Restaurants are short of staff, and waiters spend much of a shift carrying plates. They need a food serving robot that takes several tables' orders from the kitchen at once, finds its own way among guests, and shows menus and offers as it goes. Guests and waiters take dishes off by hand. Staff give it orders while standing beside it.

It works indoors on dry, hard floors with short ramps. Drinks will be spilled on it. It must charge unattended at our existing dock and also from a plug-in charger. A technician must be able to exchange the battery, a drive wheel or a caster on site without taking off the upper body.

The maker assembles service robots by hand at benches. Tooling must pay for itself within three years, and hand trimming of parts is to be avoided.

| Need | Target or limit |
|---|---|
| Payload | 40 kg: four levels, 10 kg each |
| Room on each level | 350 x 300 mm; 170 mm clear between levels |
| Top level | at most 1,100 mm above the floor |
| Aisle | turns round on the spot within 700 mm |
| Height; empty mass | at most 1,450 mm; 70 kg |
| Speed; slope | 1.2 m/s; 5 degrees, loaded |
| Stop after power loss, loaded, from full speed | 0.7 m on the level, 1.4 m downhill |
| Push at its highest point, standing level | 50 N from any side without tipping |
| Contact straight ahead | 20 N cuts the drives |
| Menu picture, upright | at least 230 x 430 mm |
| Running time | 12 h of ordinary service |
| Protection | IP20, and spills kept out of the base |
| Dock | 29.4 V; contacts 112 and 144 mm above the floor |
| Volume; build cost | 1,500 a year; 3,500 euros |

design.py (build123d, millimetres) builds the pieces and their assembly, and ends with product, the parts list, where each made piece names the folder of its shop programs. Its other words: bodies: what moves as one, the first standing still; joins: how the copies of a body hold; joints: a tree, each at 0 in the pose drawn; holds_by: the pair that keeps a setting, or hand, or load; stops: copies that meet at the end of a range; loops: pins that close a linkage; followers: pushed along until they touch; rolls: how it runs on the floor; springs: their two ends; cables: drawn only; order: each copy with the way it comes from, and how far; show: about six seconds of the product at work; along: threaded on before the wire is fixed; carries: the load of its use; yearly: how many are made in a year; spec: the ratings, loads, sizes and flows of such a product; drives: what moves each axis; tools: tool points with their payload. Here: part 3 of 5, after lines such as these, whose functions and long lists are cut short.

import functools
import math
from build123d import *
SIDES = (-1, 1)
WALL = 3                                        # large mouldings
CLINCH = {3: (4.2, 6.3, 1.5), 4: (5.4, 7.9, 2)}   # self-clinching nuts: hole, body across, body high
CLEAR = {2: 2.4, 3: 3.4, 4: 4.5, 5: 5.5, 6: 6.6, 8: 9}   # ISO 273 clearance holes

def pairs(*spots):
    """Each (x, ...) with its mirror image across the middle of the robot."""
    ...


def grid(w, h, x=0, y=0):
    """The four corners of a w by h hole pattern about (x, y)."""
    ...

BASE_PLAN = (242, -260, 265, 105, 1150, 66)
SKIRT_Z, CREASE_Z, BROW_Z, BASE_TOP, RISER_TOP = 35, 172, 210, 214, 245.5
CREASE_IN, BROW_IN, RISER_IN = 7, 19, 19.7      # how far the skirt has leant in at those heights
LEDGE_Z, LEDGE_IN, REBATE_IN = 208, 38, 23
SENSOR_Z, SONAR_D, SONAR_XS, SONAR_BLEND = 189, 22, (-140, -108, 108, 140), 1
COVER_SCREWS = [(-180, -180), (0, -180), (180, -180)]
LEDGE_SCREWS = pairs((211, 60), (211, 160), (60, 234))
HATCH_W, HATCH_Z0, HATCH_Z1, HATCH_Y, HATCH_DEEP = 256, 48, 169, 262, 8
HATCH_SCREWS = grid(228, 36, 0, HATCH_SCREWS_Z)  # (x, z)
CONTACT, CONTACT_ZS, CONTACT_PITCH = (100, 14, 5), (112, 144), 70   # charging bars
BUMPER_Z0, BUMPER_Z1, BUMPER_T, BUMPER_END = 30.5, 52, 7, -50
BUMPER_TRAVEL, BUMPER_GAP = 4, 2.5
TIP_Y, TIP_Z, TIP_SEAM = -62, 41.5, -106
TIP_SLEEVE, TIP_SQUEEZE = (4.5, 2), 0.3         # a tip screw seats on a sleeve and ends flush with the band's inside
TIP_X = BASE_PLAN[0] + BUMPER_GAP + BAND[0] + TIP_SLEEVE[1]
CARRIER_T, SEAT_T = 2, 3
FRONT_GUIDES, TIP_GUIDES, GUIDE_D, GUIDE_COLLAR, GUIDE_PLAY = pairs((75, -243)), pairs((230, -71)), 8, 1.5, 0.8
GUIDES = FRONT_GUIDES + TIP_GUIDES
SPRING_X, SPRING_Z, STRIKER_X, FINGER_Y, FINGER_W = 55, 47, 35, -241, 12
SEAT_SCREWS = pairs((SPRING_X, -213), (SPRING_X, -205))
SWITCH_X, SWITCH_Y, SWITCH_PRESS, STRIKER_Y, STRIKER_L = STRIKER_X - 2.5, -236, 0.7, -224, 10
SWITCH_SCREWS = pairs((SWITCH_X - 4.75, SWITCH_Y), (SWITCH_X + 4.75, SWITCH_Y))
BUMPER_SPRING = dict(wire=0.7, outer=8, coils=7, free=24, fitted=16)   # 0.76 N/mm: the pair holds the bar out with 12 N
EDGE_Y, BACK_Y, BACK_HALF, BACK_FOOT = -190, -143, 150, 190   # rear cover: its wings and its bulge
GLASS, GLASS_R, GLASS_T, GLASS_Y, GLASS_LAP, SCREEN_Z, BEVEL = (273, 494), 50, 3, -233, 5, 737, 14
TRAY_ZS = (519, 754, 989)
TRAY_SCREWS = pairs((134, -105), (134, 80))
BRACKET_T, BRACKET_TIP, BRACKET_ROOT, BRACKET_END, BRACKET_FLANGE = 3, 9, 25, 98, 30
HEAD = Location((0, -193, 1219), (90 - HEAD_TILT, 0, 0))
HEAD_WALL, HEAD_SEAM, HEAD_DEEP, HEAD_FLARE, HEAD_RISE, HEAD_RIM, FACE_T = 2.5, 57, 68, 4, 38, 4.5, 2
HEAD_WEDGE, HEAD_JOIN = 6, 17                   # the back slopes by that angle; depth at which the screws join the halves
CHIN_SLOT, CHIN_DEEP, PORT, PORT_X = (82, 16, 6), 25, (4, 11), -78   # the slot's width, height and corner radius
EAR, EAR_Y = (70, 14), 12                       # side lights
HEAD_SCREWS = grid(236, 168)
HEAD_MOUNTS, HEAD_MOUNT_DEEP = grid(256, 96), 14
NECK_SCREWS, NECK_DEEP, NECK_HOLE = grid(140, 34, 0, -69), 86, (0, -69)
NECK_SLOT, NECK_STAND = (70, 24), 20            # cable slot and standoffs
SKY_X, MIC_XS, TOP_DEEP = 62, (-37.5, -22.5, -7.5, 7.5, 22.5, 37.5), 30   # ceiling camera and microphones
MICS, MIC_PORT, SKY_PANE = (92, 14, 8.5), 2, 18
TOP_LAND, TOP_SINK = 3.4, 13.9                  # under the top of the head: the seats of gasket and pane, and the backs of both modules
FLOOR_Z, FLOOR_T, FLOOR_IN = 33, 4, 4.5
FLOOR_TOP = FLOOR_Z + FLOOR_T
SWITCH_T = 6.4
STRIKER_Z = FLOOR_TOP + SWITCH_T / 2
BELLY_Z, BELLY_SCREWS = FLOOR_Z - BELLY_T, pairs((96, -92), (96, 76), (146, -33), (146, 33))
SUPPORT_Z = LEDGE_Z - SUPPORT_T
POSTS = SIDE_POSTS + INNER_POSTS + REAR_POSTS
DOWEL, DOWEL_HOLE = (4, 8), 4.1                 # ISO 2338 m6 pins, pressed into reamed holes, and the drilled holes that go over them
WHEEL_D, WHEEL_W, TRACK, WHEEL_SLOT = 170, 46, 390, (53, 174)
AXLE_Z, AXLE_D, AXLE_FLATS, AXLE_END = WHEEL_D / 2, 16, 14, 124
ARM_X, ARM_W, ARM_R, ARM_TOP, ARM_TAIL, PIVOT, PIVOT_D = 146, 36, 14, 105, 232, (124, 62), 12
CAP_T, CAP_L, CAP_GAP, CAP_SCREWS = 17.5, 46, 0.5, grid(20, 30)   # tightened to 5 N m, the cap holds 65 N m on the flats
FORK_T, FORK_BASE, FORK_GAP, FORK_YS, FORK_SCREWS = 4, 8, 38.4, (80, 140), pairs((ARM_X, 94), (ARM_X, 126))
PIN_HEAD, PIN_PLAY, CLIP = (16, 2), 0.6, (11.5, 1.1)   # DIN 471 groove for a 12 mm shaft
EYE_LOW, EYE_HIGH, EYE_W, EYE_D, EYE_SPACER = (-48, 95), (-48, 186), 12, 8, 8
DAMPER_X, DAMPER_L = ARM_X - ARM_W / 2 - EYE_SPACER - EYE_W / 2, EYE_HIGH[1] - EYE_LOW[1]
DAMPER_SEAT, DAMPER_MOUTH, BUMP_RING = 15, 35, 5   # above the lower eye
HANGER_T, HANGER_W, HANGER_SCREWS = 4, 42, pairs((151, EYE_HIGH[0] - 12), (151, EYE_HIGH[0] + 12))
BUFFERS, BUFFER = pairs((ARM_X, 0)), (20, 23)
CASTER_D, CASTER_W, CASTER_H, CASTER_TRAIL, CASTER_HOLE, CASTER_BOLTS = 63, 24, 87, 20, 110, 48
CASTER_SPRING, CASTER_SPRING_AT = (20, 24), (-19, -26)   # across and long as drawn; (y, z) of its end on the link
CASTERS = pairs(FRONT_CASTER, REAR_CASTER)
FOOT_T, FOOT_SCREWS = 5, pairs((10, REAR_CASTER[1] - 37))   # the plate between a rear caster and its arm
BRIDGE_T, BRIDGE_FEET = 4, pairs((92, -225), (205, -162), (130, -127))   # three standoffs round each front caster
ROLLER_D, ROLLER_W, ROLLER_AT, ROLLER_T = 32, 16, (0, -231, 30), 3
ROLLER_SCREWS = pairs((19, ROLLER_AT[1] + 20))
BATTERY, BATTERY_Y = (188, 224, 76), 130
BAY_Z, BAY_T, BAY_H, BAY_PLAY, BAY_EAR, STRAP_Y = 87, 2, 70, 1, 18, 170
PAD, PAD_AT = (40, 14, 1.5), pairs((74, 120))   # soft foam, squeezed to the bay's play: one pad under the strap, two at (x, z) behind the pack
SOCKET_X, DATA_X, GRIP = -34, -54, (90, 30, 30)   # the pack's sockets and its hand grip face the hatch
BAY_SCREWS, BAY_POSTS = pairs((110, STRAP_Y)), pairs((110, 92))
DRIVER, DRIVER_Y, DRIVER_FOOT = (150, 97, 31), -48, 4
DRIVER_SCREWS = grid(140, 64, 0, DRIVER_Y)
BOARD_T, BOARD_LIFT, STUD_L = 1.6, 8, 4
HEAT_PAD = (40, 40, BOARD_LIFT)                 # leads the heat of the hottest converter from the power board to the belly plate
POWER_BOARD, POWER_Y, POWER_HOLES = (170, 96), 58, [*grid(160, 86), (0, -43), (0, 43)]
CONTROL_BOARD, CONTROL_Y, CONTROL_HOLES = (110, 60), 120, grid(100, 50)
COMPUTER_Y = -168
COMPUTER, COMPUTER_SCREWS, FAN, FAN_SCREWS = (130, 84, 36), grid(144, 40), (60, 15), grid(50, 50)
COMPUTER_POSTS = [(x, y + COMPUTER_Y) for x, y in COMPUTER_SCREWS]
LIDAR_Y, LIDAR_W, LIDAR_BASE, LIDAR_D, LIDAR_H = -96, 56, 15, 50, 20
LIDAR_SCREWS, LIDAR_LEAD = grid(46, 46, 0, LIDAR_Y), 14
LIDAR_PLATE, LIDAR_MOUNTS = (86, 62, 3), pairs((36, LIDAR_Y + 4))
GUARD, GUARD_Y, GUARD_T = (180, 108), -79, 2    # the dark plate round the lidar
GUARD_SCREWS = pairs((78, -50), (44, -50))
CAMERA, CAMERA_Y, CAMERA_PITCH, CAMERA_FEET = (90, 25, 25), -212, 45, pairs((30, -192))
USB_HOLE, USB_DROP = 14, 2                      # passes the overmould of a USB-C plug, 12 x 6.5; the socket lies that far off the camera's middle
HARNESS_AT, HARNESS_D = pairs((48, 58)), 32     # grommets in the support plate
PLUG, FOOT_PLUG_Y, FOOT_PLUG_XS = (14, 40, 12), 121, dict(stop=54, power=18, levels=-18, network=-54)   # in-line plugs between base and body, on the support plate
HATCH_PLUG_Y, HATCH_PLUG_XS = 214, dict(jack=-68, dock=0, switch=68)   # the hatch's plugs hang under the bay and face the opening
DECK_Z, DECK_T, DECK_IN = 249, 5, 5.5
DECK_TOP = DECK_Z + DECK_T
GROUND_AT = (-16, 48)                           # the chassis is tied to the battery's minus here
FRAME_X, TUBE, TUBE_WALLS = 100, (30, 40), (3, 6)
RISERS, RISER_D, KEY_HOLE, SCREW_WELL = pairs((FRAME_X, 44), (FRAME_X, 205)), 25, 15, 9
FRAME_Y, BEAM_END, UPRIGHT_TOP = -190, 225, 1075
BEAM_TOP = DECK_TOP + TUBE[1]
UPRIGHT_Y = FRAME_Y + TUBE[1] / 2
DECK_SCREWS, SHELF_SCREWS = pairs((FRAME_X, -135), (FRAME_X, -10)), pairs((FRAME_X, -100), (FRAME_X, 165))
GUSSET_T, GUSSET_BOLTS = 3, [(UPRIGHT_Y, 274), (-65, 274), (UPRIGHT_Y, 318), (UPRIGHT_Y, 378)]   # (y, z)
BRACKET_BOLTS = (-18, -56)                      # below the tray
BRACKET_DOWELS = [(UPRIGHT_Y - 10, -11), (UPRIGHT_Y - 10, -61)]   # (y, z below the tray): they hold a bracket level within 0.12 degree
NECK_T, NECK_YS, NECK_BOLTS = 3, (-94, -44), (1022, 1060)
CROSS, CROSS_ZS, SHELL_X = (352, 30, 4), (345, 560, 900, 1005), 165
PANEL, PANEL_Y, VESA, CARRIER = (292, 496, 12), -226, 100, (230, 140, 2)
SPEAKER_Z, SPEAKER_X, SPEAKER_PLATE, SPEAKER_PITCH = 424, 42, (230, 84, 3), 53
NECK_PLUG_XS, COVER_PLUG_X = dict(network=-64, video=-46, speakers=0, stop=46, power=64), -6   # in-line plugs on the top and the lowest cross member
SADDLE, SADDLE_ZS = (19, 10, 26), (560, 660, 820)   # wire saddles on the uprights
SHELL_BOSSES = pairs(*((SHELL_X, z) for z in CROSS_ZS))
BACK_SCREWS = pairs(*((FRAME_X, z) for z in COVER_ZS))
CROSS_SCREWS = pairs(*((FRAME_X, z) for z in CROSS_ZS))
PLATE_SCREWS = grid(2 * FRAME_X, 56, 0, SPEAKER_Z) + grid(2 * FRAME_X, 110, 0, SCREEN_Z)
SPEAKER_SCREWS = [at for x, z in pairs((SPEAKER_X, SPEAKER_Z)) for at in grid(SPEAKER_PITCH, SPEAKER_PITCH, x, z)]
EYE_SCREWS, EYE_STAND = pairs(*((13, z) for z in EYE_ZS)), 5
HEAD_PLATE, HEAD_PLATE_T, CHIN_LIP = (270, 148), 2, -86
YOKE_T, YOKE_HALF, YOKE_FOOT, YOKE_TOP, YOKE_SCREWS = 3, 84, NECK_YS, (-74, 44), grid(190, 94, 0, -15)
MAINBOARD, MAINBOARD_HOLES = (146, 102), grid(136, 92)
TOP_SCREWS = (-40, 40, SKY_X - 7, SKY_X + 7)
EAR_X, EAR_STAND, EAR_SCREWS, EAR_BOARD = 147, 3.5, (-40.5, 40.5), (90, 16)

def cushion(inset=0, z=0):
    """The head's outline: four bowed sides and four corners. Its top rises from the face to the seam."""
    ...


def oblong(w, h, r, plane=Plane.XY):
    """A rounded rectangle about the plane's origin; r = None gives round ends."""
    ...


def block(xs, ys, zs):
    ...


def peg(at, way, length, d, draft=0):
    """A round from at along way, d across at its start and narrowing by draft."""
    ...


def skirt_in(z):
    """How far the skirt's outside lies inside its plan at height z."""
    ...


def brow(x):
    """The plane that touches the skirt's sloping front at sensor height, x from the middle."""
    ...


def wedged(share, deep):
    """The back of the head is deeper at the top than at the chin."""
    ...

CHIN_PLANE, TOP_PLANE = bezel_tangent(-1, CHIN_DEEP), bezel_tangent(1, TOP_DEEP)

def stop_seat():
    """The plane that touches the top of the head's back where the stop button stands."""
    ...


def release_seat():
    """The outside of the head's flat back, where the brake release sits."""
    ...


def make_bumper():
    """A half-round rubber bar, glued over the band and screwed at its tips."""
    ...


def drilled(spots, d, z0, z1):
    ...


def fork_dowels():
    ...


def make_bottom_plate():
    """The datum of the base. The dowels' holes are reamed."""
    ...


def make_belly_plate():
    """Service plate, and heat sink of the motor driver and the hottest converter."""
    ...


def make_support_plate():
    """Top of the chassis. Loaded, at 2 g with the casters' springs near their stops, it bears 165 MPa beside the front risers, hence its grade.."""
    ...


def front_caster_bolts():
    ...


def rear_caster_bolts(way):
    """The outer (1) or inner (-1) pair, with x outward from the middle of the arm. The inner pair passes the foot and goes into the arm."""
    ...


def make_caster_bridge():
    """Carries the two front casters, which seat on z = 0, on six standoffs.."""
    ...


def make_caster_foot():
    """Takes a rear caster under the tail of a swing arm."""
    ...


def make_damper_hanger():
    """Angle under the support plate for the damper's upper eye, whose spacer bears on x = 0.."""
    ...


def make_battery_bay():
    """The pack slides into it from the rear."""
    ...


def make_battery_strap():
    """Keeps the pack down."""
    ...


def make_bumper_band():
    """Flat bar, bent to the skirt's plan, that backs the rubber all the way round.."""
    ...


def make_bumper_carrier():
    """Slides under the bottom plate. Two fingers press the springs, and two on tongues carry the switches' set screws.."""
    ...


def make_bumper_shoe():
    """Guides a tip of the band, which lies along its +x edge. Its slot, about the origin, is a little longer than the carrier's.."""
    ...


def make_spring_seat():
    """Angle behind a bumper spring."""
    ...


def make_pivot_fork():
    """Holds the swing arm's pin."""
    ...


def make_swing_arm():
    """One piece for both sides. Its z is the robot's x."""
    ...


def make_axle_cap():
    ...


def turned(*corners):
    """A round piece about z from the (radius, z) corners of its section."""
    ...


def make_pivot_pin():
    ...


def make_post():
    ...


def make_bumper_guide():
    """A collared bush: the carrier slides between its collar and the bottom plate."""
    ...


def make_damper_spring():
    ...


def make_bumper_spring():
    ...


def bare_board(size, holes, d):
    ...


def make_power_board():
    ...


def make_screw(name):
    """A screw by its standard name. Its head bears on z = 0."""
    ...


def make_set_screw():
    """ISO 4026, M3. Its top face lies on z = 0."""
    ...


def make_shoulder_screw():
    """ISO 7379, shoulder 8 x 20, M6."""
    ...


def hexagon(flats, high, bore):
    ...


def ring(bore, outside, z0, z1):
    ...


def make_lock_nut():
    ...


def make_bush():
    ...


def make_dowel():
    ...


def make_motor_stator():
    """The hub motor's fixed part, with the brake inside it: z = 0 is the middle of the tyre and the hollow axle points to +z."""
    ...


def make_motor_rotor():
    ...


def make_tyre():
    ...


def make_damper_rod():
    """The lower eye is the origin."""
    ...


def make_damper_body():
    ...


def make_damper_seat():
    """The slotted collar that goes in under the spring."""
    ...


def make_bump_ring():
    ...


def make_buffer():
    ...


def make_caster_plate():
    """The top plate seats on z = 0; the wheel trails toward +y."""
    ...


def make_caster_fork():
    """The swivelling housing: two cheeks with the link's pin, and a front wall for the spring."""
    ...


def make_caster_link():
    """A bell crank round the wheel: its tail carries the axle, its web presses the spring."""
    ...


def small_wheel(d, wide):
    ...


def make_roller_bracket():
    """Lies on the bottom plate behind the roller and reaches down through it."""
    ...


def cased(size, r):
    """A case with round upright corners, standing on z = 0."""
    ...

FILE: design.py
def make_battery():
    w, length, high = BATTERY
    with BuildPart() as pack:
        add(cased(BATTERY, 5))
        fillet(pack.edges().group_by(Axis.Z)[0] + pack.edges().group_by(Axis.Z)[-1], 3)
        add([block((x - half, x + half), (length / 2, length / 2 + 12), (4, 14)) for x, half in ((SOCKET_X, 10), (DATA_X, 5))])
        # Fingers go into the grip and hook behind its lip.
        wide, deep, tall = GRIP
        add(block((-wide / 2, wide / 2), (length / 2 - deep, length / 2), (high - 4 - tall, high - 4)), mode=Mode.SUBTRACT)
        add(block((-wide / 2, wide / 2), (length / 2 - 5, length / 2), (high - 14, high - 4)))
    return pack.part


def make_motor_driver():
    w, length, high = DRIVER
    with BuildPart() as driver:
        add(cased((w, length, DRIVER_FOOT), 3))
        add(cased((w - 24, length - 4, high - 8), 3))
        add([block((x - 1, x + 1), (-length / 2 + 16, length / 2 - 16), (high - 8, high)) for x in range(-36, 37, 8)])
        add([block((side * 46, side * 60), (-22, 22), (high - 8, high)) for side in SIDES])
        add(drilled([(x, y - DRIVER_Y) for x, y in DRIVER_SCREWS], CLEAR[4], 0, DRIVER_FOOT), mode=Mode.SUBTRACT)
    return driver.part


def make_computer():
    w, length, high = COMPUTER
    with BuildPart() as computer:
        add(cased((w + 26, 54, 2), 4))
        add(cased((w, length, high - 10), 4))
        add([block((-w / 2 + 4, w / 2 - 4), (y - 1, y + 1), (high - 10, high)) for y in range(-35, 36, 10)])
        add([peg((x, y, high - 10), (0, 0, 1), 10, 8) for x, y in FAN_SCREWS])
        add(drilled(COMPUTER_SCREWS, CLEAR[4], 0, 2) + drilled(FAN_SCREWS, 3, high - 8, high), mode=Mode.SUBTRACT)
    return computer.part


def make_fan():
    w, high = FAN
    with BuildPart() as fan:
        with BuildSketch():
            RectangleRounded(w, w, 4)
            Circle(w / 2 - 1.5, mode=Mode.SUBTRACT)
            Circle(13)
            with PolarLocations(20, 7):
                Rectangle(19, 5, rotation=25)
        extrude(amount=high)
        add(drilled(FAN_SCREWS, CLEAR[3], 0, high), mode=Mode.SUBTRACT)
    return fan.part


def make_lidar_base():
    holes = [(x, y - LIDAR_Y) for x, y in LIDAR_SCREWS]
    with BuildPart() as base:
        add(cased((LIDAR_W, LIDAR_W, LIDAR_BASE), 4))
        add(peg((0, 0, LIDAR_BASE), (0, 0, 1), 10, 12))
        add(drilled(holes, CLEAR[3], 0, 4) + drilled(holes, 6.5, 4, LIDAR_BASE), mode=Mode.SUBTRACT)
    return base.part


def make_lidar_rotor():
    r, z0, z1 = LIDAR_D / 2, LIDAR_BASE + 0.3, LIDAR_BASE + LIDAR_H
    with BuildPart() as rotor:
        add(turned((6.05, z0), (r, z0), (r, z1 - 2), (r - 2, z1), (0, z1), (0, z0 + 10), (6.05, z0 + 10)))
        add([peg((x, -r - 1, z0 + 10), (0, 1, 0), 6, 9) for x in (-7, 7)], mode=Mode.SUBTRACT)
    return rotor.part


def make_depth_camera():
    """Its back, with two M3 holes 45 apart and a USB-C socket, lies on z = 0; it looks along +z."""
    w, h, deep = CAMERA
    with BuildPart() as camera:
        add(cased(CAMERA, h / 2 - 1))
        add(drilled(pairs((CAMERA_PITCH / 2, 0)), 3, 0, 6) + drilled([(x, 0) for x in (-28, -8, 10, 28)], 8, deep - 1, deep), mode=Mode.SUBTRACT)
        extrude(Face(oblong(8.4, 2.6, None, Plane((0, -USB_DROP, 0)))), 6.5, dir=(0, 0, 1), mode=Mode.SUBTRACT)
    return camera.part


def make_sonar():
    """Ultrasonic transducer or dock receiver in a rubber sleeve that is cut to the slope of the skirt, 0.4 larger than its hole, with a bead behind the wall. It looks along -y."""
    slope = (BROW_IN - CREASE_IN) / (BROW_Z - CREASE_Z)
    with BuildPart() as sonar:
        add(peg((0, -6, 0), (0, 1, 0), 22, SONAR_D + 1.6))
        split(bisect_by=Plane((0, WALL + 2, 0), z_dir=(0, 1, -slope)))
        split(bisect_by=Plane((0, WALL + 4, 0), z_dir=(0, -1, slope)))
        add(peg((0, -6, 0), (0, 1, 0), 22, SONAR_D + 0.4))
        split(bisect_by=Plane((0, 0, 0), z_dir=(0, 1, -slope)))
        add(peg((0, -6, 0), (0, 1, 0), 11, SONAR_D - 3, 8), mode=Mode.SUBTRACT)
    return sonar.part


def make_clinch_nut(d):
    hole, body, high = CLINCH[d]
    return turned((d / 2, -0.9), (hole / 2, -0.9), (hole / 2, 0), (body / 2, 0), (body / 2, high), (d / 2, high))


def make_jack():
    with BuildPart() as jack:
        add(turned((0, -14), (6, -14), (6, 0), (7, 0), (7, 2), (2.85, 2), (2.85, -8), (1.25, -8), (1.25, 0), (0, 0)))
        add([block((-1.1, 1.1), (y - 0.2, y + 0.2), (-18.5, -14)) for y in (-4, 0)])
    return jack.part


def make_advert_glass():
    with BuildPart() as glass:
        with BuildSketch():
            RectangleRounded(*GLASS, GLASS_R)
        extrude(amount=GLASS_T)
    return glass.part


def make_advert_panel():
    """21.5 inch open-frame display. Its back, with VESA 100 M4 holes, lies on z = 0."""
    deep = FRAME_Y - CARRIER[2] - PANEL_Y
    with BuildPart() as panel:
        add(cased((180, 280, deep - PANEL[2]), 8))
        add(block((-PANEL[0] / 2, PANEL[0] / 2), (-PANEL[1] / 2, PANEL[1] / 2), (deep - PANEL[2], deep)))
        add(drilled(grid(VESA, VESA), 4, 0, 8), mode=Mode.SUBTRACT)
    return panel.part


def make_speaker():
    with BuildPart() as speaker:
        add(cased((66, 66, 2), 8))
        add(turned((0, -33), (22.5, -33), (22.5, -19), (16, -19), (30, 0), (0, 0)))
        add(turned((0, -7), (8, -10), (28, 0.5), (28, 2), (0, 2)), mode=Mode.SUBTRACT)
        add(drilled(grid(SPEAKER_PITCH, SPEAKER_PITCH), 3.6, 0, 2), mode=Mode.SUBTRACT)
    return speaker.part


def make_level_sensor():
    with BuildPart() as sensor:
        add(cased((33, 14, BOARD_T), 2))
        add(block((-4, 4), (-2, 2), (-EYE_STAND, 0)))
        add(drilled([(x, 0) for x, _ in EYE_SCREWS[:2]], 2.5, 0, BOARD_T), mode=Mode.SUBTRACT)
    return sensor.part

def make_face_glass():
    with BuildPart() as glass:
        extrude(Face(cushion(HEAD_RIM + 0.6)), FACE_T, dir=(0, 0, -1))
    return glass.part


def make_mainboard():
    with BuildPart() as board:
        add(bare_board(MAINBOARD, MAINBOARD_HOLES, 3.2))
        add([block((x - 1, x + 1), (-20, 20), (BOARD_T + 3, 13)) for x in range(-18, 19, 6)] + [block((-20, 20), (-20, 20), (BOARD_T, BOARD_T + 3))])
        add([block((x - 9, x + 9), (y - 4, y + 4), (BOARD_T, 9)) for x in (-45, -15, 15, 45) for y in (-44, 44)])
    return board.part


def make_microphones():
    """Six microphones in a line. Its back lies on z = 0."""
    with BuildPart() as array:
        add(cased(MICS, 2))
        add(drilled([(x, 0) for x in TOP_SCREWS[:2]], 3, 0, 5) + drilled([(x, 0) for x in MIC_XS], MIC_PORT, MICS[2] - 0.8, MICS[2]), mode=Mode.SUBTRACT)
    return array.part


def make_sky_camera():
    with BuildPart() as camera:
        add(cased((22, 16, 6), 2))
        add(peg((0, 0, 6), (0, 0, 1), 4, 8))
        add(drilled([(x - SKY_X, 0) for x in TOP_SCREWS[2:]], 3, 0, 5), mode=Mode.SUBTRACT)
    return camera.part


def make_port():
    w, h = PORT
    with BuildPart() as port:
        with BuildSketch():
            SlotOverall(h - 0.1, w - 0.1, rotation=90)
        extrude(amount=-9)
        with BuildSketch():
            SlotOverall(8.4, 2.6, rotation=90)
        extrude(amount=-6.5, mode=Mode.SUBTRACT)
    return port.part


# ---------------------------------------------------------------- catalogue units

EXTERNAL_CIRCLIP_T = 1  # ring thickness
EXTERNAL_CIRCLIP_LUG = 3.3  # height of the lugs, across the ring
EXTERNAL_CIRCLIP_B = 1.8  # ring's width opposite the gap
EXTERNAL_CIRCLIP_HOLE = 1.7  # plier holes
EXTERNAL_CIRCLIP_WIDE = 3.4  # width of a lug, along the ring
EXTERNAL_CIRCLIP_GROOVE = 11.5  # groove diameter
EXTERNAL_CIRCLIP_GAP = 3.3  # gap between the lugs, fitted


def make_external_circlip_ring():
    inner = EXTERNAL_CIRCLIP_GROOVE / 2  # it sits on the groove's floor
    across = EXTERNAL_CIRCLIP_GAP / 2 + EXTERNAL_CIRCLIP_WIDE / 2  # from the middle to a plier hole
    with BuildPart() as ring:
        with BuildSketch() as flat:
            with Locations((0, 0.2 * EXTERNAL_CIRCLIP_B)):
                Circle(inner + 0.8 * EXTERNAL_CIRCLIP_B)  # off centre: the ring thins towards its lugs
            with Locations((-across, -0.6 * inner), (across, -0.6 * inner)):
                Rectangle(EXTERNAL_CIRCLIP_WIDE, inner + EXTERNAL_CIRCLIP_LUG, align=(Align.CENTER, Align.MAX))
            Circle(inner + EXTERNAL_CIRCLIP_LUG, mode=Mode.INTERSECT)
            Circle(inner, mode=Mode.SUBTRACT)
            Rectangle(EXTERNAL_CIRCLIP_GAP, inner + 2 * EXTERNAL_CIRCLIP_LUG, align=(Align.CENTER, Align.MAX), mode=Mode.SUBTRACT)
            fillet(flat.vertices(), 0.15 * EXTERNAL_CIRCLIP_B)
            down = math.sqrt((inner + EXTERNAL_CIRCLIP_LUG - EXTERNAL_CIRCLIP_HOLE) ** 2 - across**2)
            with Locations((-across, -down), (across, -down)):
                Circle(EXTERNAL_CIRCLIP_HOLE / 2, mode=Mode.SUBTRACT)  # for the pliers
        extrude(amount=EXTERNAL_CIRCLIP_T)
    return ring.part


SUB_MICROSWITCH_L = 19.8  # case length
SUB_MICROSWITCH_H = 10.2  # case height
SUB_MICROSWITCH_T = SWITCH_T  # case thickness
SUB_MICROSWITCH_BELOW = 2.9  # mounting holes above the case's foot
SUB_MICROSWITCH_PITCH = 9.5  # between the mounting holes
SUB_MICROSWITCH_HOLE = 2.35  # mounting hole
SUB_MICROSWITCH_PX = -2.5  # plunger from the middle, along x
SUB_MICROSWITCH_PD = 2  # plunger diameter
SUB_MICROSWITCH_TX = [-8, 0.8, 8]  # terminals along x
SUB_MICROSWITCH_TERM_W = 3.2  # terminal width
SUB_MICROSWITCH_TERM_L = 6.4  # terminal length
SUB_MICROSWITCH_TERM_T = 0.5  # terminal thickness
SUB_MICROSWITCH_EYE = 1.6  # hole in the terminal, 0 for none
SUB_MICROSWITCH_FREE = 8.9  # actuator's top at rest, above the holes


def make_sub_microswitch_case():
    top = SUB_MICROSWITCH_H - SUB_MICROSWITCH_BELOW
    with BuildPart() as case:
        with Locations((0, top - SUB_MICROSWITCH_H / 2, SUB_MICROSWITCH_T / 2)):
            Box(SUB_MICROSWITCH_L, SUB_MICROSWITCH_H, SUB_MICROSWITCH_T)
        chamfer(case.edges().filter_by(Axis.Z), 0.4)
        with Locations((-SUB_MICROSWITCH_PITCH / 2, 0, SUB_MICROSWITCH_T / 2), (SUB_MICROSWITCH_PITCH / 2, 0, SUB_MICROSWITCH_T / 2)):
            Cylinder(SUB_MICROSWITCH_HOLE / 2, SUB_MICROSWITCH_T, mode=Mode.SUBTRACT)
        with Locations(Location((SUB_MICROSWITCH_PX, top - 1, SUB_MICROSWITCH_T / 2), (90, 0, 0))):
            Cylinder(SUB_MICROSWITCH_PD / 2 + 0.05, 2.4, mode=Mode.SUBTRACT)  # the plunger's guide
        with BuildSketch(Plane.XY.offset(SUB_MICROSWITCH_T - 1.2)):
            with Locations((0, top - SUB_MICROSWITCH_H / 2)):
                Rectangle(SUB_MICROSWITCH_L, SUB_MICROSWITCH_H)
                Rectangle(SUB_MICROSWITCH_L - 0.4, SUB_MICROSWITCH_H - 0.4, mode=Mode.SUBTRACT)
        extrude(amount=0.15, mode=Mode.SUBTRACT)  # joint of case and cover
    return case.part


def make_sub_microswitch_plunger():
    foot = SUB_MICROSWITCH_H - SUB_MICROSWITCH_BELOW - 1.2
    with BuildPart() as plunger:
        with Locations(Location((SUB_MICROSWITCH_PX, (SUB_MICROSWITCH_FREE + foot) / 2, SUB_MICROSWITCH_T / 2), (90, 0, 0))):
            Cylinder(SUB_MICROSWITCH_PD / 2, SUB_MICROSWITCH_FREE - foot)
        fillet(plunger.edges().group_by(Axis.Y)[-1], SUB_MICROSWITCH_PD / 5)
    return plunger.part


def make_sub_microswitch_terminals():
    with BuildPart() as tabs:
        with Locations(*[(x, -SUB_MICROSWITCH_BELOW - SUB_MICROSWITCH_TERM_L / 2, SUB_MICROSWITCH_T / 2) for x in SUB_MICROSWITCH_TX]):
            Box(SUB_MICROSWITCH_TERM_T, SUB_MICROSWITCH_TERM_L, SUB_MICROSWITCH_TERM_W)
        if SUB_MICROSWITCH_EYE:
            with Locations(*[Location((x, -SUB_MICROSWITCH_BELOW - SUB_MICROSWITCH_TERM_L + 2.2, SUB_MICROSWITCH_T / 2), (0, 90, 0)) for x in SUB_MICROSWITCH_TX]):
                Cylinder(SUB_MICROSWITCH_EYE / 2, 2, mode=Mode.SUBTRACT)
    return tabs.part


EMERGENCY_STOP_D = 16  # threaded body in the hole
EMERGENCY_STOP_COLLAR = 20  # collar diameter
EMERGENCY_STOP_COLLAR_H = 5  # collar height
EMERGENCY_STOP_HEAD = 30  # mushroom head diameter
EMERGENCY_STOP_HEAD_H = 14  # head height
EMERGENCY_STOP_RISE = 27  # head's top above the panel, without a key
EMERGENCY_STOP_TRAVEL = 4  # travel to the latch
EMERGENCY_STOP_KEY_D = 0  # lock barrel in the head, 0 for twist release
EMERGENCY_STOP_PANEL = 2  # panel thickness that it is drawn for
EMERGENCY_STOP_MAX_PANEL = 3.5  # thickest panel
EMERGENCY_STOP_NUT = 20  # fixing ring diameter
EMERGENCY_STOP_NUT_H = 4  # fixing ring height
EMERGENCY_STOP_DEEP = 28  # depth behind the panel's front, without solder tabs
EMERGENCY_STOP_BLOCK_W = 8.8  # width of one contact block
EMERGENCY_STOP_BLOCK_L = 17.8  # length of the contact blocks
EMERGENCY_STOP_BLOCKS = 2  # contact blocks side by side
EMERGENCY_STOP_SCREW = 0  # head of a terminal screw, turned from behind (0: solder tabs)
EMERGENCY_STOP_TERM_W = 2.8  # solder tab's width (0: screw terminals)
EMERGENCY_STOP_TERM_T = 0.5  # solder tab's thickness
EMERGENCY_STOP_TERM_L = 6  # solder tab's length


def make_emergency_stop_body():
    with BuildPart() as body:
        Cylinder(EMERGENCY_STOP_COLLAR / 2, EMERGENCY_STOP_COLLAR_H, align=(Align.CENTER, Align.CENTER, Align.MIN))
        fillet(body.edges().group_by(Axis.Z)[-1], 1.2)
        Cylinder(EMERGENCY_STOP_D / 2, EMERGENCY_STOP_MAX_PANEL + EMERGENCY_STOP_NUT_H + 2, rotation=(180, 0, 0), align=(Align.CENTER, Align.CENTER, Align.MIN))
        with Locations((0, 0, EMERGENCY_STOP_COLLAR_H)):
            Cylinder(0.41 * EMERGENCY_STOP_D + 0.15, 2 * EMERGENCY_STOP_TRAVEL + 2, mode=Mode.SUBTRACT)  # the head's stem slides here
    return body.part


def make_emergency_stop_head():
    with BuildPart() as head:
        with Locations((0, 0, EMERGENCY_STOP_RISE - EMERGENCY_STOP_HEAD_H / 2)):
            Cylinder(EMERGENCY_STOP_HEAD / 2, EMERGENCY_STOP_HEAD_H)
        fillet(head.edges().group_by(Axis.Z)[-1], 0.5 * EMERGENCY_STOP_HEAD_H)
        fillet(head.edges().group_by(Axis.Z)[0], 1.5)
        with Locations((0, 0, EMERGENCY_STOP_COLLAR_H - 0.8)):
            Cylinder(0.41 * EMERGENCY_STOP_D, EMERGENCY_STOP_RISE - EMERGENCY_STOP_COLLAR_H - 2, align=(Align.CENTER, Align.CENTER, Align.MIN))
        if EMERGENCY_STOP_KEY_D:
            with Locations((0, 0, EMERGENCY_STOP_RISE - 1)):
                Cylinder(EMERGENCY_STOP_KEY_D / 2, 5, align=(Align.CENTER, Align.CENTER, Align.MIN))
            with Locations((0, 0, EMERGENCY_STOP_RISE + 4)):
                Box(2, 0.55 * EMERGENCY_STOP_KEY_D, 6, mode=Mode.SUBTRACT)  # keyway
        else:
            with BuildSketch(Plane.XY.offset(EMERGENCY_STOP_RISE)):  # arrows that show the way to turn
                for a in (0, 120, 240):
                    SlotArc(CenterArc((0, 0), 0.19 * EMERGENCY_STOP_HEAD, a, 60), 0.035 * EMERGENCY_STOP_HEAD)
                    with Locations(Location((0.19 * EMERGENCY_STOP_HEAD * math.cos(math.radians(a)), 0.19 * EMERGENCY_STOP_HEAD * math.sin(math.radians(a)), 0), (0, 0, a + 30))):
                        RegularPolygon(0.07 * EMERGENCY_STOP_HEAD, 3)
            extrude(amount=-0.7, mode=Mode.SUBTRACT)
    return head.part


def make_emergency_stop_nut():
    with BuildPart() as nut:
        with Locations((0, 0, -EMERGENCY_STOP_PANEL - EMERGENCY_STOP_NUT_H / 2)):
            Cylinder(EMERGENCY_STOP_NUT / 2, EMERGENCY_STOP_NUT_H)
            with PolarLocations(EMERGENCY_STOP_NUT / 2, 12):
                Cylinder(0.05 * EMERGENCY_STOP_NUT, EMERGENCY_STOP_NUT_H, mode=Mode.SUBTRACT)
            Cylinder(EMERGENCY_STOP_D / 2, EMERGENCY_STOP_NUT_H, mode=Mode.SUBTRACT)
    return nut.part


def make_emergency_stop_contacts():
    top = -EMERGENCY_STOP_MAX_PANEL - EMERGENCY_STOP_NUT_H - 2
    with BuildPart() as contacts:
        with Locations((0, 0, top - 3)):
            Box(EMERGENCY_STOP_COLLAR, EMERGENCY_STOP_COLLAR, 6)  # coupling on the body's end
        fillet(contacts.edges().filter_by(Axis.Z), 2)
        with Locations((0, 0, (top - 6 - EMERGENCY_STOP_DEEP) / 2)):
            with GridLocations(EMERGENCY_STOP_BLOCK_W, 0, EMERGENCY_STOP_BLOCKS, 1):
                Box(EMERGENCY_STOP_BLOCK_W - 0.3, EMERGENCY_STOP_BLOCK_L, EMERGENCY_STOP_DEEP + top - 6)
        if EMERGENCY_STOP_SCREW:
            with GridLocations(EMERGENCY_STOP_BLOCK_W, EMERGENCY_STOP_BLOCK_L, EMERGENCY_STOP_BLOCKS, 2):
                with Locations((0, 0, 8 - EMERGENCY_STOP_DEEP)):
                    Box(4.5, 12, 4.5, mode=Mode.SUBTRACT)  # the wire goes in at the block's end
            with GridLocations(EMERGENCY_STOP_BLOCK_W, EMERGENCY_STOP_BLOCK_L - 10, EMERGENCY_STOP_BLOCKS, 2):
                with Locations((0, 0, -EMERGENCY_STOP_DEEP)):
                    Cylinder(EMERGENCY_STOP_SCREW / 2 + 0.5, 6, mode=Mode.SUBTRACT)
                with Locations((0, 0, 2.2 - EMERGENCY_STOP_DEEP)):
                    Cylinder(EMERGENCY_STOP_SCREW / 2, 2.4)  # terminal screw, sunk
                with Locations((0, 0, 1 - EMERGENCY_STOP_DEEP)):
                    Box(EMERGENCY_STOP_SCREW, 1, 1.6, mode=Mode.SUBTRACT)
        else:
            with Locations((0, 0, -EMERGENCY_STOP_DEEP - EMERGENCY_STOP_TERM_L / 2)):
                with GridLocations(EMERGENCY_STOP_BLOCK_W, EMERGENCY_STOP_BLOCK_L - 1.6 * EMERGENCY_STOP_TERM_W, EMERGENCY_STOP_BLOCKS, 2):
                    Box(EMERGENCY_STOP_TERM_W, EMERGENCY_STOP_TERM_T, EMERGENCY_STOP_TERM_L)
    return contacts.part


RELEASE_BUTTON_BARREL = 16  # barrel thread, major diameter
RELEASE_BUTTON_HEAD = 18  # head diameter
RELEASE_BUTTON_HEAD_H = 2  # head height
RELEASE_BUTTON_BUTTON = 12  # button diameter
RELEASE_BUTTON_RAISE = 0.3  # how far the button stands above the head
RELEASE_BUTTON_TRAVEL = 2.5  # button travel
RELEASE_BUTTON_THREAD_L = 15  # threaded length behind the panel's front
RELEASE_BUTTON_DEPTH = 26  # depth behind the panel's front, without the tabs
RELEASE_BUTTON_TABS = [(-4, 0), (0, 0), (4, 0)]  # tabs' places, x and y
RELEASE_BUTTON_TAB_L = 7  # tab length
RELEASE_BUTTON_NUT = 18  # nut across flats
RELEASE_BUTTON_PANEL = 2  # panel thickness for which the nut is drawn


def make_release_button_body():
    with BuildPart() as body:
        with Locations((0, 0, RELEASE_BUTTON_HEAD_H / 2)):
            Cylinder(RELEASE_BUTTON_HEAD / 2, RELEASE_BUTTON_HEAD_H)
        chamfer(body.edges().sort_by(Axis.Z)[-1], 0.8)
        with Locations((0, 0, -RELEASE_BUTTON_THREAD_L / 2)):
            Cylinder(RELEASE_BUTTON_BARREL / 2, RELEASE_BUTTON_THREAD_L)
        with Locations((0, 0, -RELEASE_BUTTON_DEPTH / 2)):
            Cylinder(RELEASE_BUTTON_BARREL / 2 - 1, RELEASE_BUTTON_DEPTH)  # plastic switch block
        with Locations(*[(x, y, -RELEASE_BUTTON_DEPTH - RELEASE_BUTTON_TAB_L / 2) for x, y in RELEASE_BUTTON_TABS]):
            Box(0.5, 2.8, RELEASE_BUTTON_TAB_L)
        with Locations(*[Location((x, y, -RELEASE_BUTTON_DEPTH - RELEASE_BUTTON_TAB_L + 2), (0, 90, 0)) for x, y in RELEASE_BUTTON_TABS]):
            Cylinder(0.6, 1, mode=Mode.SUBTRACT)
        with Locations((0, 0, RELEASE_BUTTON_HEAD_H - 2.6 - RELEASE_BUTTON_TRAVEL)):
            Cylinder(RELEASE_BUTTON_BUTTON / 2 + 0.1, 9, align=(Align.CENTER, Align.CENTER, Align.MIN), mode=Mode.SUBTRACT)
    return body.part


def make_release_button_button():
    with BuildPart() as button:
        with Locations((0, 0, RELEASE_BUTTON_HEAD_H - 2.5)):
            Cylinder(RELEASE_BUTTON_BUTTON / 2, 2.5 + RELEASE_BUTTON_RAISE, align=(Align.CENTER, Align.CENTER, Align.MIN))
        fillet(button.edges().sort_by(Axis.Z)[-1], 0.25)
    return button.part


def make_release_button_nut():
    with BuildPart() as nut:
        with BuildSketch(Plane.XY.offset(-RELEASE_BUTTON_PANEL)):
            RegularPolygon(RELEASE_BUTTON_NUT / 2, 6, major_radius=False)
            Circle(RELEASE_BUTTON_BARREL / 2 + 0.04, mode=Mode.SUBTRACT)
        extrude(amount=-3)
    return nut.part


ROUND_ROCKER_SWITCH_HOLE = 23  # hole in the panel
ROUND_ROCKER_SWITCH_BEZEL = 26  # bezel's diameter
ROUND_ROCKER_SWITCH_LIP = 2.2  # bezel's height above the panel
ROUND_ROCKER_SWITCH_PANEL_MIN = 0.8  # thinnest panel
ROUND_ROCKER_SWITCH_PANEL_MAX = 2.5  # thickest panel
ROUND_ROCKER_SWITCH_DEPTH = 17  # body behind the panel's front, without terminals
ROUND_ROCKER_SWITCH_BALL = 19.2  # rocker's diameter
ROUND_ROCKER_SWITCH_TIP = 10  # rocker's tilt to either side
ROUND_ROCKER_SWITCH_TABS = [(0, -3.5), (0, 3.5)]  # terminals' places
ROUND_ROCKER_SWITCH_TAB = 6.3  # terminals' width
ROUND_ROCKER_SWITCH_TAB_T = 0.8  # terminals' thickness
ROUND_ROCKER_SWITCH_TAB_L = 8  # terminals' length


def make_round_rocker_switch_body():
    r, down = ROUND_ROCKER_SWITCH_HOLE / 2 - 0.15, (Align.CENTER, Align.CENTER, Align.MAX)
    with BuildPart() as body:
        Cylinder(ROUND_ROCKER_SWITCH_BEZEL / 2, ROUND_ROCKER_SWITCH_LIP, align=(Align.CENTER, Align.CENTER, Align.MIN))
        fillet(body.edges().group_by(Axis.Z)[-1], ROUND_ROCKER_SWITCH_LIP / 2)
        Cylinder(r, ROUND_ROCKER_SWITCH_DEPTH, align=down)
        with BuildSketch(Plane.XZ):
            for s in (-1, 1):
                with BuildLine():
                    Polyline((s * (r - 1), -ROUND_ROCKER_SWITCH_PANEL_MIN), (s * (r + 0.15), -ROUND_ROCKER_SWITCH_PANEL_MIN), (s * (r + 0.9), -ROUND_ROCKER_SWITCH_PANEL_MAX - 0.4), (s * (r - 0.2), -ROUND_ROCKER_SWITCH_DEPTH + 1), (s * (r - 1), -ROUND_ROCKER_SWITCH_DEPTH + 1), close=True)
                make_face()
        extrude(amount=2.5, both=True)  # sprung wings: their slope grips the hole's back edge at any panel thickness
        Sphere(ROUND_ROCKER_SWITCH_BALL / 2 + 0.2, mode=Mode.SUBTRACT)  # the seat that the rocker tips in
        with Locations(*[(x, y, 0.5 - ROUND_ROCKER_SWITCH_DEPTH) for x, y in ROUND_ROCKER_SWITCH_TABS]):
            Box(ROUND_ROCKER_SWITCH_TAB, ROUND_ROCKER_SWITCH_TAB_T, ROUND_ROCKER_SWITCH_TAB_L + 0.5, align=down)
        with Locations(*[Location((x, y, 3 - ROUND_ROCKER_SWITCH_DEPTH - ROUND_ROCKER_SWITCH_TAB_L), (90, 0, 0)) for x, y in ROUND_ROCKER_SWITCH_TABS]):
            Cylinder(ROUND_ROCKER_SWITCH_TAB / 6, 2, mode=Mode.SUBTRACT)
    return body.part


def make_round_rocker_switch_rocker():
    r, up = ROUND_ROCKER_SWITCH_BALL / 2, ROUND_ROCKER_SWITCH_LIP - 0.2
    with BuildPart() as rocker:
        with Locations(Location((0, 0, 0), (ROUND_ROCKER_SWITCH_TIP, 0, 0))):
            Sphere(r)  # a ball cut to a rocker, so that it tips in its seat without a gap
            with Locations((0, 0, -r / 2)):
                Box(2 * r, 2 * r, r, align=(Align.CENTER, Align.CENTER, Align.MAX), mode=Mode.SUBTRACT)
            for side, align in ((1, Align.MIN), (-1, Align.MAX)):
                with Locations(Location((0, 0, up), (side * ROUND_ROCKER_SWITCH_TIP, 0, 0))):
                    Box(3 * r, 3 * r, 2 * r, align=(Align.CENTER, align, Align.MIN), mode=Mode.SUBTRACT)
            with Locations(Location((0, 0, up), (ROUND_ROCKER_SWITCH_TIP, 0, 0))):
                with Locations((0, r / 2, 0)):
                    Box(r / 12, r / 3, 0.4, mode=Mode.SUBTRACT)  # I
            with Locations(Location((0, 0, up), (-ROUND_ROCKER_SWITCH_TIP, 0, 0))):
                with Locations((0, -r / 2, 0)):
                    Torus(r / 6, r / 24, mode=Mode.SUBTRACT)  # O
    return rocker.part


# ---------------------------------------------------------------- where things go

UP, DOWN, AFT, FORE, LEFT, RIGHT = (0, 0, 1), (0, 0, -1), (0, 1, 0), (0, -1, 0), (1, 0, 0), (-1, 0, 0)


def at(origin, z=UP, x=None):
    return Plane(origin, z_dir=z, x_dir=x).location


def head_way(*way):
    return tuple(Plane(HEAD).from_local_coords(way) - HEAD.position)


def head_point(*point):
    return tuple(Plane(HEAD).from_local_coords(point))


def level(spots, z, way):
    """Screw seats at height z; way is where their heads face."""
    return [at((x, y, z), way) for x, y in spots]


def upright_face(spots, y, way):
    return [at((x, y, z), way) for x, z in spots]


def in_head(places):
    return [HEAD * place for place in places]


def ear(side):
    return HEAD * at((side * EAR_X, EAR_Y, -HEAD_SEAM), (side, 0, 0), AFT)


def frame_bolts(way):
    """Bolts across the frame's tubes: those of the gussets, the tray brackets and the neck. Seats on the outer side (1) or the inner (-1)."""
    rows = [*GUSSET_BOLTS, *((UPRIGHT_Y, z + drop) for z in TRAY_ZS for drop in BRACKET_BOLTS), *((UPRIGHT_Y, z) for z in NECK_BOLTS)]
    return [at((side * (FRAME_X + way * (TUBE[0] / 2 + GUSSET_T)), y, z), (side * way, 0, 0)) for y, z in rows for side in SIDES]


def dowels():
    """Those of the pivot forks stand in the bottom plate, those of the tray brackets in the outer walls of the uprights."""
    inside = FRAME_X + TUBE[0] / 2 - DOWEL[1] / 2
    return level(fork_dowels(), FLOOR_Z, UP) + [at((side * inside, y, z + drop), (side, 0, 0)) for side in SIDES for z in TRAY_ZS for y, drop in BRACKET_DOWELS]


def inline_plugs():
    """On the support plate, on the top cross member, on the lowest for the rear cover, and under the battery bay for the hatch."""
    on_bars = [*((x, CROSS_ZS[-1]) for x in NECK_PLUG_XS.values()), (COVER_PLUG_X, CROSS_ZS[0])]
    return [*(at((x, FOOT_PLUG_Y, LEDGE_Z), UP, LEFT) for x in FOOT_PLUG_XS.values()), *(at((x, FRAME_Y, z), AFT, LEFT) for x, z in on_bars),
            *(at((x, HATCH_PLUG_Y, BAY_Z), DOWN, RIGHT) for x in HATCH_PLUG_XS.values())]


def on_arms(spots):
    """Spots given outward from the middle of an arm, on the right one and then on the left."""
    return [(side * (ARM_X + x), y) for side in SIDES for x, y in spots]


def under_top(x, sink):
    """So far under the top of the head, facing out."""
    return HEAD * TOP_PLANE.location * Pos(x, 0, -sink)


def antenna_seat(x, y):
    """On the inside of the head's flat back."""
    deep = HEAD_DEEP - HEAD_WALL
    return HEAD * wedged(1, deep) * Pos(x, y, -deep)


def backing_plates():
    """Inside the uprights at each tray, outside at the neck."""
    rows = [*((z + sum(BRACKET_BOLTS) / 2, -1) for z in TRAY_ZS), (sum(NECK_BOLTS) / 2, 1)]
    return [at((side * (FRAME_X + way * TUBE[0] / 2), UPRIGHT_Y, z), (side * way, 0, 0), AFT) for z, way in rows for side in SIDES]


HATCH, STOP_AT, RELEASE_SEAT = at((0, HATCH_Y, 0), AFT, RIGHT), HEAD * stop_seat().location, HEAD * release_seat().location
ARM_FACE, FORK_FACE = ARM_X - ARM_W / 2, FORK_GAP / 2 + FORK_T
BAY_TOP, EYE_Y, HEAD_PLATE_Z = BAY_Z + BAY_T, BACK_Y - WALL - EYE_STAND, -HEAD_MOUNT_DEEP - HEAD_PLATE_T
SADDLE_Y, PLUNGER_Y = UPRIGHT_Y + 10.5, SWITCH_Y + SUB_MICROSWITCH_FREE - SWITCH_PRESS
POWER_SCREWS = [(x, y + POWER_Y) for x, y in POWER_HOLES]
CONTROL_SCREWS = [(x, y + CONTROL_Y) for x, y in CONTROL_HOLES]
CONTACT_SCREWS = pairs(*((CONTACT_PITCH / 2, z) for z in CONTACT_ZS))
# The robot shakes: every screw in a metal thread without a lock nut is set with medium thread locker.
SCREWS = {
    "Post screw": ("ISO7380 M5x16", level(POSTS, FLOOR_Z, DOWN) + level(POSTS, LEDGE_Z, UP)),
    "Bridge screw": ("ISO7380 M6x16", level(BRIDGE_FEET, CASTER_H + BRIDGE_T, UP) + level(BRIDGE_FEET, FLOOR_Z, DOWN)),
    "Fork screw": ("ISO7380 M6x12", level(FORK_SCREWS, FLOOR_Z, DOWN)),
    "Buffer screw": ("ISO7380 M6x10", level(BUFFERS, BELLY_Z, DOWN)),
    "Belly screw": ("ISO7380 M4x8", level(BELLY_SCREWS, BELLY_Z, DOWN)),
    "Caster screw": ("ISO7380 M5x8", level(on_arms(rear_caster_bolts(1)) + front_caster_bolts(), CASTER_H - 2, DOWN)),
    "Tail screw": ("ISO7380 M5x16", level(on_arms(rear_caster_bolts(-1)), CASTER_H - 2, DOWN)),
    "Foot screw": ("ISO7380 M6x20", level(on_arms(FOOT_SCREWS), CASTER_H, DOWN)),
    "Cap screw": ("ISO4762 M6x30", level(on_arms(CAP_SCREWS), AXLE_Z - CAP_GAP - CAP_T, DOWN)),
    "Hanger screw": ("ISO7380 M4x8", level(HANGER_SCREWS, LEDGE_Z, UP)),
    "Roller screw": ("ISO7380 M5x8", level(ROLLER_SCREWS, FLOOR_TOP + ROLLER_T, UP)),
    "Seat screw": ("ISO7380 M3x6", level(SEAT_SCREWS, FLOOR_TOP + SEAT_T, UP)),
    "Spring guide screw": ("ISO7380 M3x25", upright_face(pairs((SPRING_X, SPRING_Z)), FINGER_Y + BUMPER_SPRING["fitted"] + SEAT_T, AFT)),
    "Switch screw": ("ISO4762 M2x10", level(SWITCH_SCREWS, FLOOR_TOP + SWITCH_T, UP)),
    "Guide screw": ("ISO7380 M4x8", level(GUIDES, BUMPER_Z0 - GUIDE_COLLAR, DOWN)),
    "Tip screw": ("ISO7380 M3x5", [at((side * TIP_X, TIP_Y, TIP_Z), (side, 0, 0)) for side in SIDES]),   # it only keeps the glued tip from peeling
    "Bay screw": ("ISO7380 M4x10", level(BAY_POSTS + BAY_SCREWS, FLOOR_Z, DOWN) + level(BAY_POSTS, BAY_TOP, UP) + level(BAY_SCREWS, BAY_TOP + BAY_T, UP)),
    "Driver screw": ("ISO7380 M4x8", level(DRIVER_SCREWS, FLOOR_Z + DRIVER_FOOT, UP)),
    "Computer screw": ("ISO7380 M4x10", level(COMPUTER_POSTS, BAY_Z + 2, UP) + level(COMPUTER_POSTS, FLOOR_Z, DOWN)),
    "Fan screw": ("ISO7380 M3x20", level([(x, y + COMPUTER_Y) for x, y in FAN_SCREWS], BAY_Z + COMPUTER[2] + FAN[1], UP)),
    "Board screw": ("ISO7380 M3x6", level(POWER_SCREWS, FLOOR_Z + BOARD_LIFT + BOARD_T, UP) + level(CONTROL_SCREWS, SUPPORT_Z - BOARD_LIFT - BOARD_T, DOWN)
                    + in_head(level(MAINBOARD_HOLES, HEAD_PLATE_Z - BOARD_LIFT - BOARD_T, DOWN))),
    "Lidar screw": ("ISO4762 M3x8", level(LIDAR_SCREWS, SUPPORT_Z + 4, UP)),
    "Lidar plate screw": ("ISO7380 M4x8", level(LIDAR_MOUNTS, SUPPORT_Z - LIDAR_PLATE[2], DOWN)),
    "Camera foot screw": ("ISO7380 M4x10", level(CAMERA_FEET, LEDGE_Z, UP)),
    "Camera screw": ("ISO7380 M3x6", upright_face(pairs((CAMERA_PITCH / 2, SENSOR_Z)), CAMERA_Y + 2, AFT) + in_head(upright_face(pairs((CAMERA_PITCH / 2, -CHIN_DEEP)), CHIN_LIP + HEAD_PLATE_T, AFT))),
    "Ledge screw": ("ISO7380 M4x8", level(LEDGE_SCREWS, LEDGE_Z + WALL, UP)),
    "Cover screw": ("ISO7380 M3x6", level(COVER_SCREWS, LEDGE_Z + 2, UP)),
    "Guard screw": ("ISO7380 M3x12", level(GUARD_SCREWS, BASE_TOP + GUARD_T, UP)),
    "Hatch screw": ("ISO7380 M4x18", upright_face(HATCH_SCREWS, HATCH_Y, AFT)),
    "Contact screw": ("ISO7380 M4x8", upright_face(CONTACT_SCREWS, HATCH_Y - 3.3, FORE)),
    "Riser screw": ("ISO4762 M8x20", level(RISERS, SUPPORT_Z, DOWN)),
    "Beam screw": ("ISO4762 M8x25", level(RISERS, DECK_TOP + TUBE_WALLS[1], UP)),
    "Deck screw": ("ISO7380 M5x10", level(DECK_SCREWS, DECK_Z, DOWN)),
    "Ground screw": ("ISO7380 M4x6", level([GROUND_AT], LEDGE_Z + 0.8, UP)),
    "Frame bolt": ("ISO7380 M6x45", frame_bolts(1)),
    "Cross screw": ("ISO7380 M5x10", upright_face(CROSS_SCREWS, FRAME_Y - CROSS[2], FORE)),
    "Plate screw": ("ISO7380 M5x8", upright_face(PLATE_SCREWS[:4], FRAME_Y - SPEAKER_PLATE[2], FORE) + upright_face(PLATE_SCREWS[4:], FRAME_Y - CARRIER[2], FORE)),
    "Display screw": ("ISO7380 M4x8", upright_face(grid(VESA, VESA, 0, SCREEN_Z), FRAME_Y, AFT)),
    "Speaker screw": ("ISO7380 M3x5", upright_face(SPEAKER_SCREWS, FRAME_Y + 2, AFT)),
    "Shell screw": ("TAPPING 3.5x16", upright_face(SHELL_BOSSES, FRAME_Y, AFT)),
    "Rear cover screw": ("ISO7380 M4x12", upright_face(BACK_SCREWS, BACK_Y, AFT)),
    "Sensor screw": ("TAPPING 2.2x6.5", upright_face(EYE_SCREWS, EYE_Y - BOARD_T, FORE)),
    "Shelf screw": ("ISO7380 M4x8", level(SHELF_SCREWS, BEAM_TOP + 2.5, UP)),
    "Tray screw": ("ISO7380 M5x12", [place for z in TRAY_ZS for place in level(TRAY_SCREWS, z - BRACKET_T, DOWN)]),
    "Neck screw": ("ISO7380 M5x10", in_head(level(NECK_SCREWS, -NECK_DEEP - NECK_T, DOWN) + level(NECK_SCREWS, NECK_STAND - NECK_DEEP + YOKE_T, UP))),
    "Yoke screw": ("ISO7380 M3x5", in_head(level(YOKE_SCREWS, -HEAD_MOUNT_DEEP, UP))),
    "Head screw": ("TAPPING 2.9x13", in_head(level(HEAD_SCREWS, -HEAD_JOIN - HEAD_WALL, DOWN))),
    "Carrier screw": ("TAPPING 2.9x9.5", in_head(level(HEAD_MOUNTS, HEAD_PLATE_Z, DOWN))),
    "Microphone screw": ("ISO7380 M3x6", [under_top(x, TOP_SINK + HEAD_PLATE_T) * Rot(180, 0, 0) for x in TOP_SCREWS]),
    "Light screw": ("TAPPING 2.2x6.5", [ear(side) * place for side in SIDES for place in level([(x, 0) for x in EAR_SCREWS], -2 - EAR_STAND - BOARD_T, DOWN)]),
}


def screws(name):
    standard, places = SCREWS[name]
    return placed(make_screw(standard), places)


def placed(piece, places):
    return [place * piece for place in places]


def sonar_at(x):
    return Location((x, brow(x).origin.Y, SENSOR_Z))


def astern_at(x):
    return Location((x, BASE_PLAN[2] - skirt_in(SENSOR_Z), SENSOR_Z), (0, 0, 180))


if __name__ == "__main__":
    motors = [at((side * TRACK / 2, 0, AXLE_Z), (-side, 0, 0), AFT) for side in SIDES]
    dampers = level(pairs((DAMPER_X, EYE_LOW[0])), EYE_LOW[1], UP)
    eyes = [at((side * ARM_FACE, *eye), (-side, 0, 0)) for eye in (EYE_LOW, EYE_HIGH) for side in SIDES]
    casters = level(CASTERS, CASTER_H, UP)

    switches = [Location((-SWITCH_X, SWITCH_Y, FLOOR_TOP)), Location((SWITCH_X, SWITCH_Y, FLOOR_TOP + SWITCH_T), (0, 180, 0))]
    strikers = pairs((STRIKER_X, STRIKER_Z))
    saddles = [at((side * (FRAME_X - TUBE[0] / 2), SADDLE_Y, z), (-side, 0, 0), AFT) for z in SADDLE_ZS for side in SIDES] + [Location((x, -40, DECK_TOP)) for x, _ in HARNESS_AT]
    trays = [Location((0, 0, z)) for z in TRAY_ZS]
    assembly = Compound(children=[
        Location((0, 0, FLOOR_Z)) * make_bottom_plate(),  # Bottom plate-1
        Location((0, 0, BELLY_Z)) * make_belly_plate(),  # Belly plate-1
        Location((0, 0, SUPPORT_Z)) * make_support_plate(),  # Support plate-1
        *placed(make_post(), level(POSTS, FLOOR_TOP, UP)),  # Post
        Location((0, 0, CASTER_H)) * make_caster_bridge(),  # Caster bridge-1
        *placed(hexagon(10, CASTER_H - FLOOR_TOP, 6), level(BRIDGE_FEET, FLOOR_TOP, UP)),  # Bridge standoff
        *placed(make_caster_foot(), [Location((-ARM_X, 0, CASTER_H + FOOT_T), (0, 180, 0)), Location((ARM_X, 0, CASTER_H))]),  # Caster foot
        *placed(make_caster_plate(), casters),  # Caster plate
        *placed(make_caster_fork(), casters),  # Caster fork
        *placed(make_caster_link(), casters),  # Caster link
        *placed(ring(8.5, CASTER_SPRING[0], 0, CASTER_SPRING[1]), [place * at((0, *CASTER_SPRING_AT), FORE) for place in casters]),  # Caster spring
        *placed(small_wheel(CASTER_D, CASTER_W), [at((x, y + CASTER_TRAIL, CASTER_D / 2), LEFT) for x, y in CASTERS]),  # Caster wheel
        Location((*ROLLER_AT[:2], FLOOR_TOP)) * make_roller_bracket(),  # Guard roller bracket-1
        at(ROLLER_AT, LEFT) * small_wheel(ROLLER_D, ROLLER_W),  # Guard roller-1
        *placed(make_pivot_fork(), [Location((side * ARM_X, 0, FLOOR_TOP)) for side in SIDES]),  # Pivot fork
        *placed(make_dowel(), dowels()),  # Dowel
        *placed(make_pivot_pin(), [at((side * (ARM_X + FORK_FACE), *PIVOT), (-side, 0, 0)) for side in SIDES]),  # Pivot pin
        *placed(make_external_circlip_ring(), [at((side * (ARM_X - FORK_FACE - PIN_PLAY - 0.05), *PIVOT), (-side, 0, 0), (0, side, 0)) for side in SIDES]),  # Circlip
        *placed(make_swing_arm(), [at((side * ARM_X, 0, 0), LEFT, AFT) for side in SIDES]),  # Swing arm
        *placed(make_bush(), [at((side * ARM_X + end * ARM_W / 2, *PIVOT), (end, 0, 0)) for side in SIDES for end in SIDES]),  # Pivot bush
        *placed(make_axle_cap(), [Location((side * ARM_X, 0, AXLE_Z - CAP_GAP)) for side in SIDES]),  # Axle cap
        *placed(make_motor_stator(), motors),  # Motor stator
        *placed(make_motor_rotor(), motors),  # Motor rotor
        *placed(make_tyre(), motors),  # Tyre
        *placed(make_damper_body(), dampers),  # Damper body
        *placed(make_damper_rod(), dampers),  # Damper rod
        *placed(make_damper_seat(), dampers),  # Damper seat
        *placed(make_bump_ring(), dampers),  # Bump ring
        *placed(make_damper_spring(), [place * Pos(0, 0, DAMPER_SEAT) for place in dampers]),  # Damper spring
        *placed(make_damper_hanger(), [at((side * ARM_FACE, EYE_HIGH[0], SUPPORT_Z), UP, (side, 0, 0)) for side in SIDES]),  # Damper hanger
        *placed(make_shoulder_screw(), eyes),  # Eye screw
        *placed(ring(EYE_D + 0.2, 12, 0, EYE_SPACER), eyes),  # Eye spacer
        *placed(make_lock_nut(), [at((side * (ARM_FACE + HANGER_T), *EYE_HIGH), (side, 0, 0)) for side in SIDES]),  # Eye nut
        *placed(make_buffer(), level(BUFFERS, FLOOR_Z, UP)),  # Droop buffer
        Location() * make_bumper_carrier(),  # Bumper carrier-1
        Location() * make_bumper_band(),  # Bumper band-1
        *placed(make_bumper_shoe(), [at((x, y - BUMPER_TRAVEL / 2, BUMPER_Z0), UP, (x, 0, 0)) for x, y in TIP_GUIDES]),  # Bumper shoe
        Location() * make_bumper(),  # Bumper-1
        *placed(ring(3.2, TIP_SLEEVE[0], -TIP_SLEEVE[1], 0), SCREWS["Tip screw"][1]),  # Tip sleeve
        *placed(make_bumper_guide(), level(GUIDES, FLOOR_Z, UP)),  # Bumper guide
        *placed(make_spring_seat(), [Location((side * SPRING_X, 0, FLOOR_TOP)) for side in SIDES]),  # Spring seat
        *placed(make_bumper_spring(), upright_face(pairs((SPRING_X, SPRING_Z)), FINGER_Y, AFT)),  # Bumper spring
        *placed(make_sub_microswitch_case(), switches),  # Bumper switch
        *placed(make_sub_microswitch_plunger(), [Pos(0, -SWITCH_PRESS) * place for place in switches]),  # Switch plunger
        *placed(make_sub_microswitch_terminals(), switches),  # Switch terminals
        *placed(make_set_screw(), upright_face(strikers, PLUNGER_Y + STRIKER_L, AFT)),  # Striker screw
        *placed(hexagon(5.5, 2.4, 3), [at((x, STRIKER_Y + CARRIER_T, z), AFT, LEFT) for x, z in strikers]),  # Striker nut
        Location((0, 0, BAY_Z)) * make_battery_bay(),  # Battery bay-1
        *placed(hexagon(7, BAY_Z - FLOOR_TOP, 4), level(BAY_POSTS + BAY_SCREWS + COMPUTER_POSTS, FLOOR_TOP, UP)),  # Bay standoff
        Location((0, STRAP_Y, BAY_TOP)) * make_battery_strap(),  # Battery strap-1
        Location((0, BATTERY_Y, BAY_TOP)) * make_battery(),  # Battery-1
        *placed(cased(PAD, 1), [at((0, STRAP_Y, BAY_TOP + BATTERY[2] + BAY_PLAY), DOWN, LEFT), *(at((x, BATTERY_Y + BATTERY[1] / 2, z), AFT, LEFT) for x, z in PAD_AT)]),  # Battery pad
        Location((0, DRIVER_Y, FLOOR_Z)) * make_motor_driver(),  # Motor driver-1
        Location((0, POWER_Y, FLOOR_Z + BOARD_LIFT)) * make_power_board(),  # Power board-1
        Location((0, POWER_Y, FLOOR_Z)) * cased(HEAT_PAD, 1),  # Heat pad-1
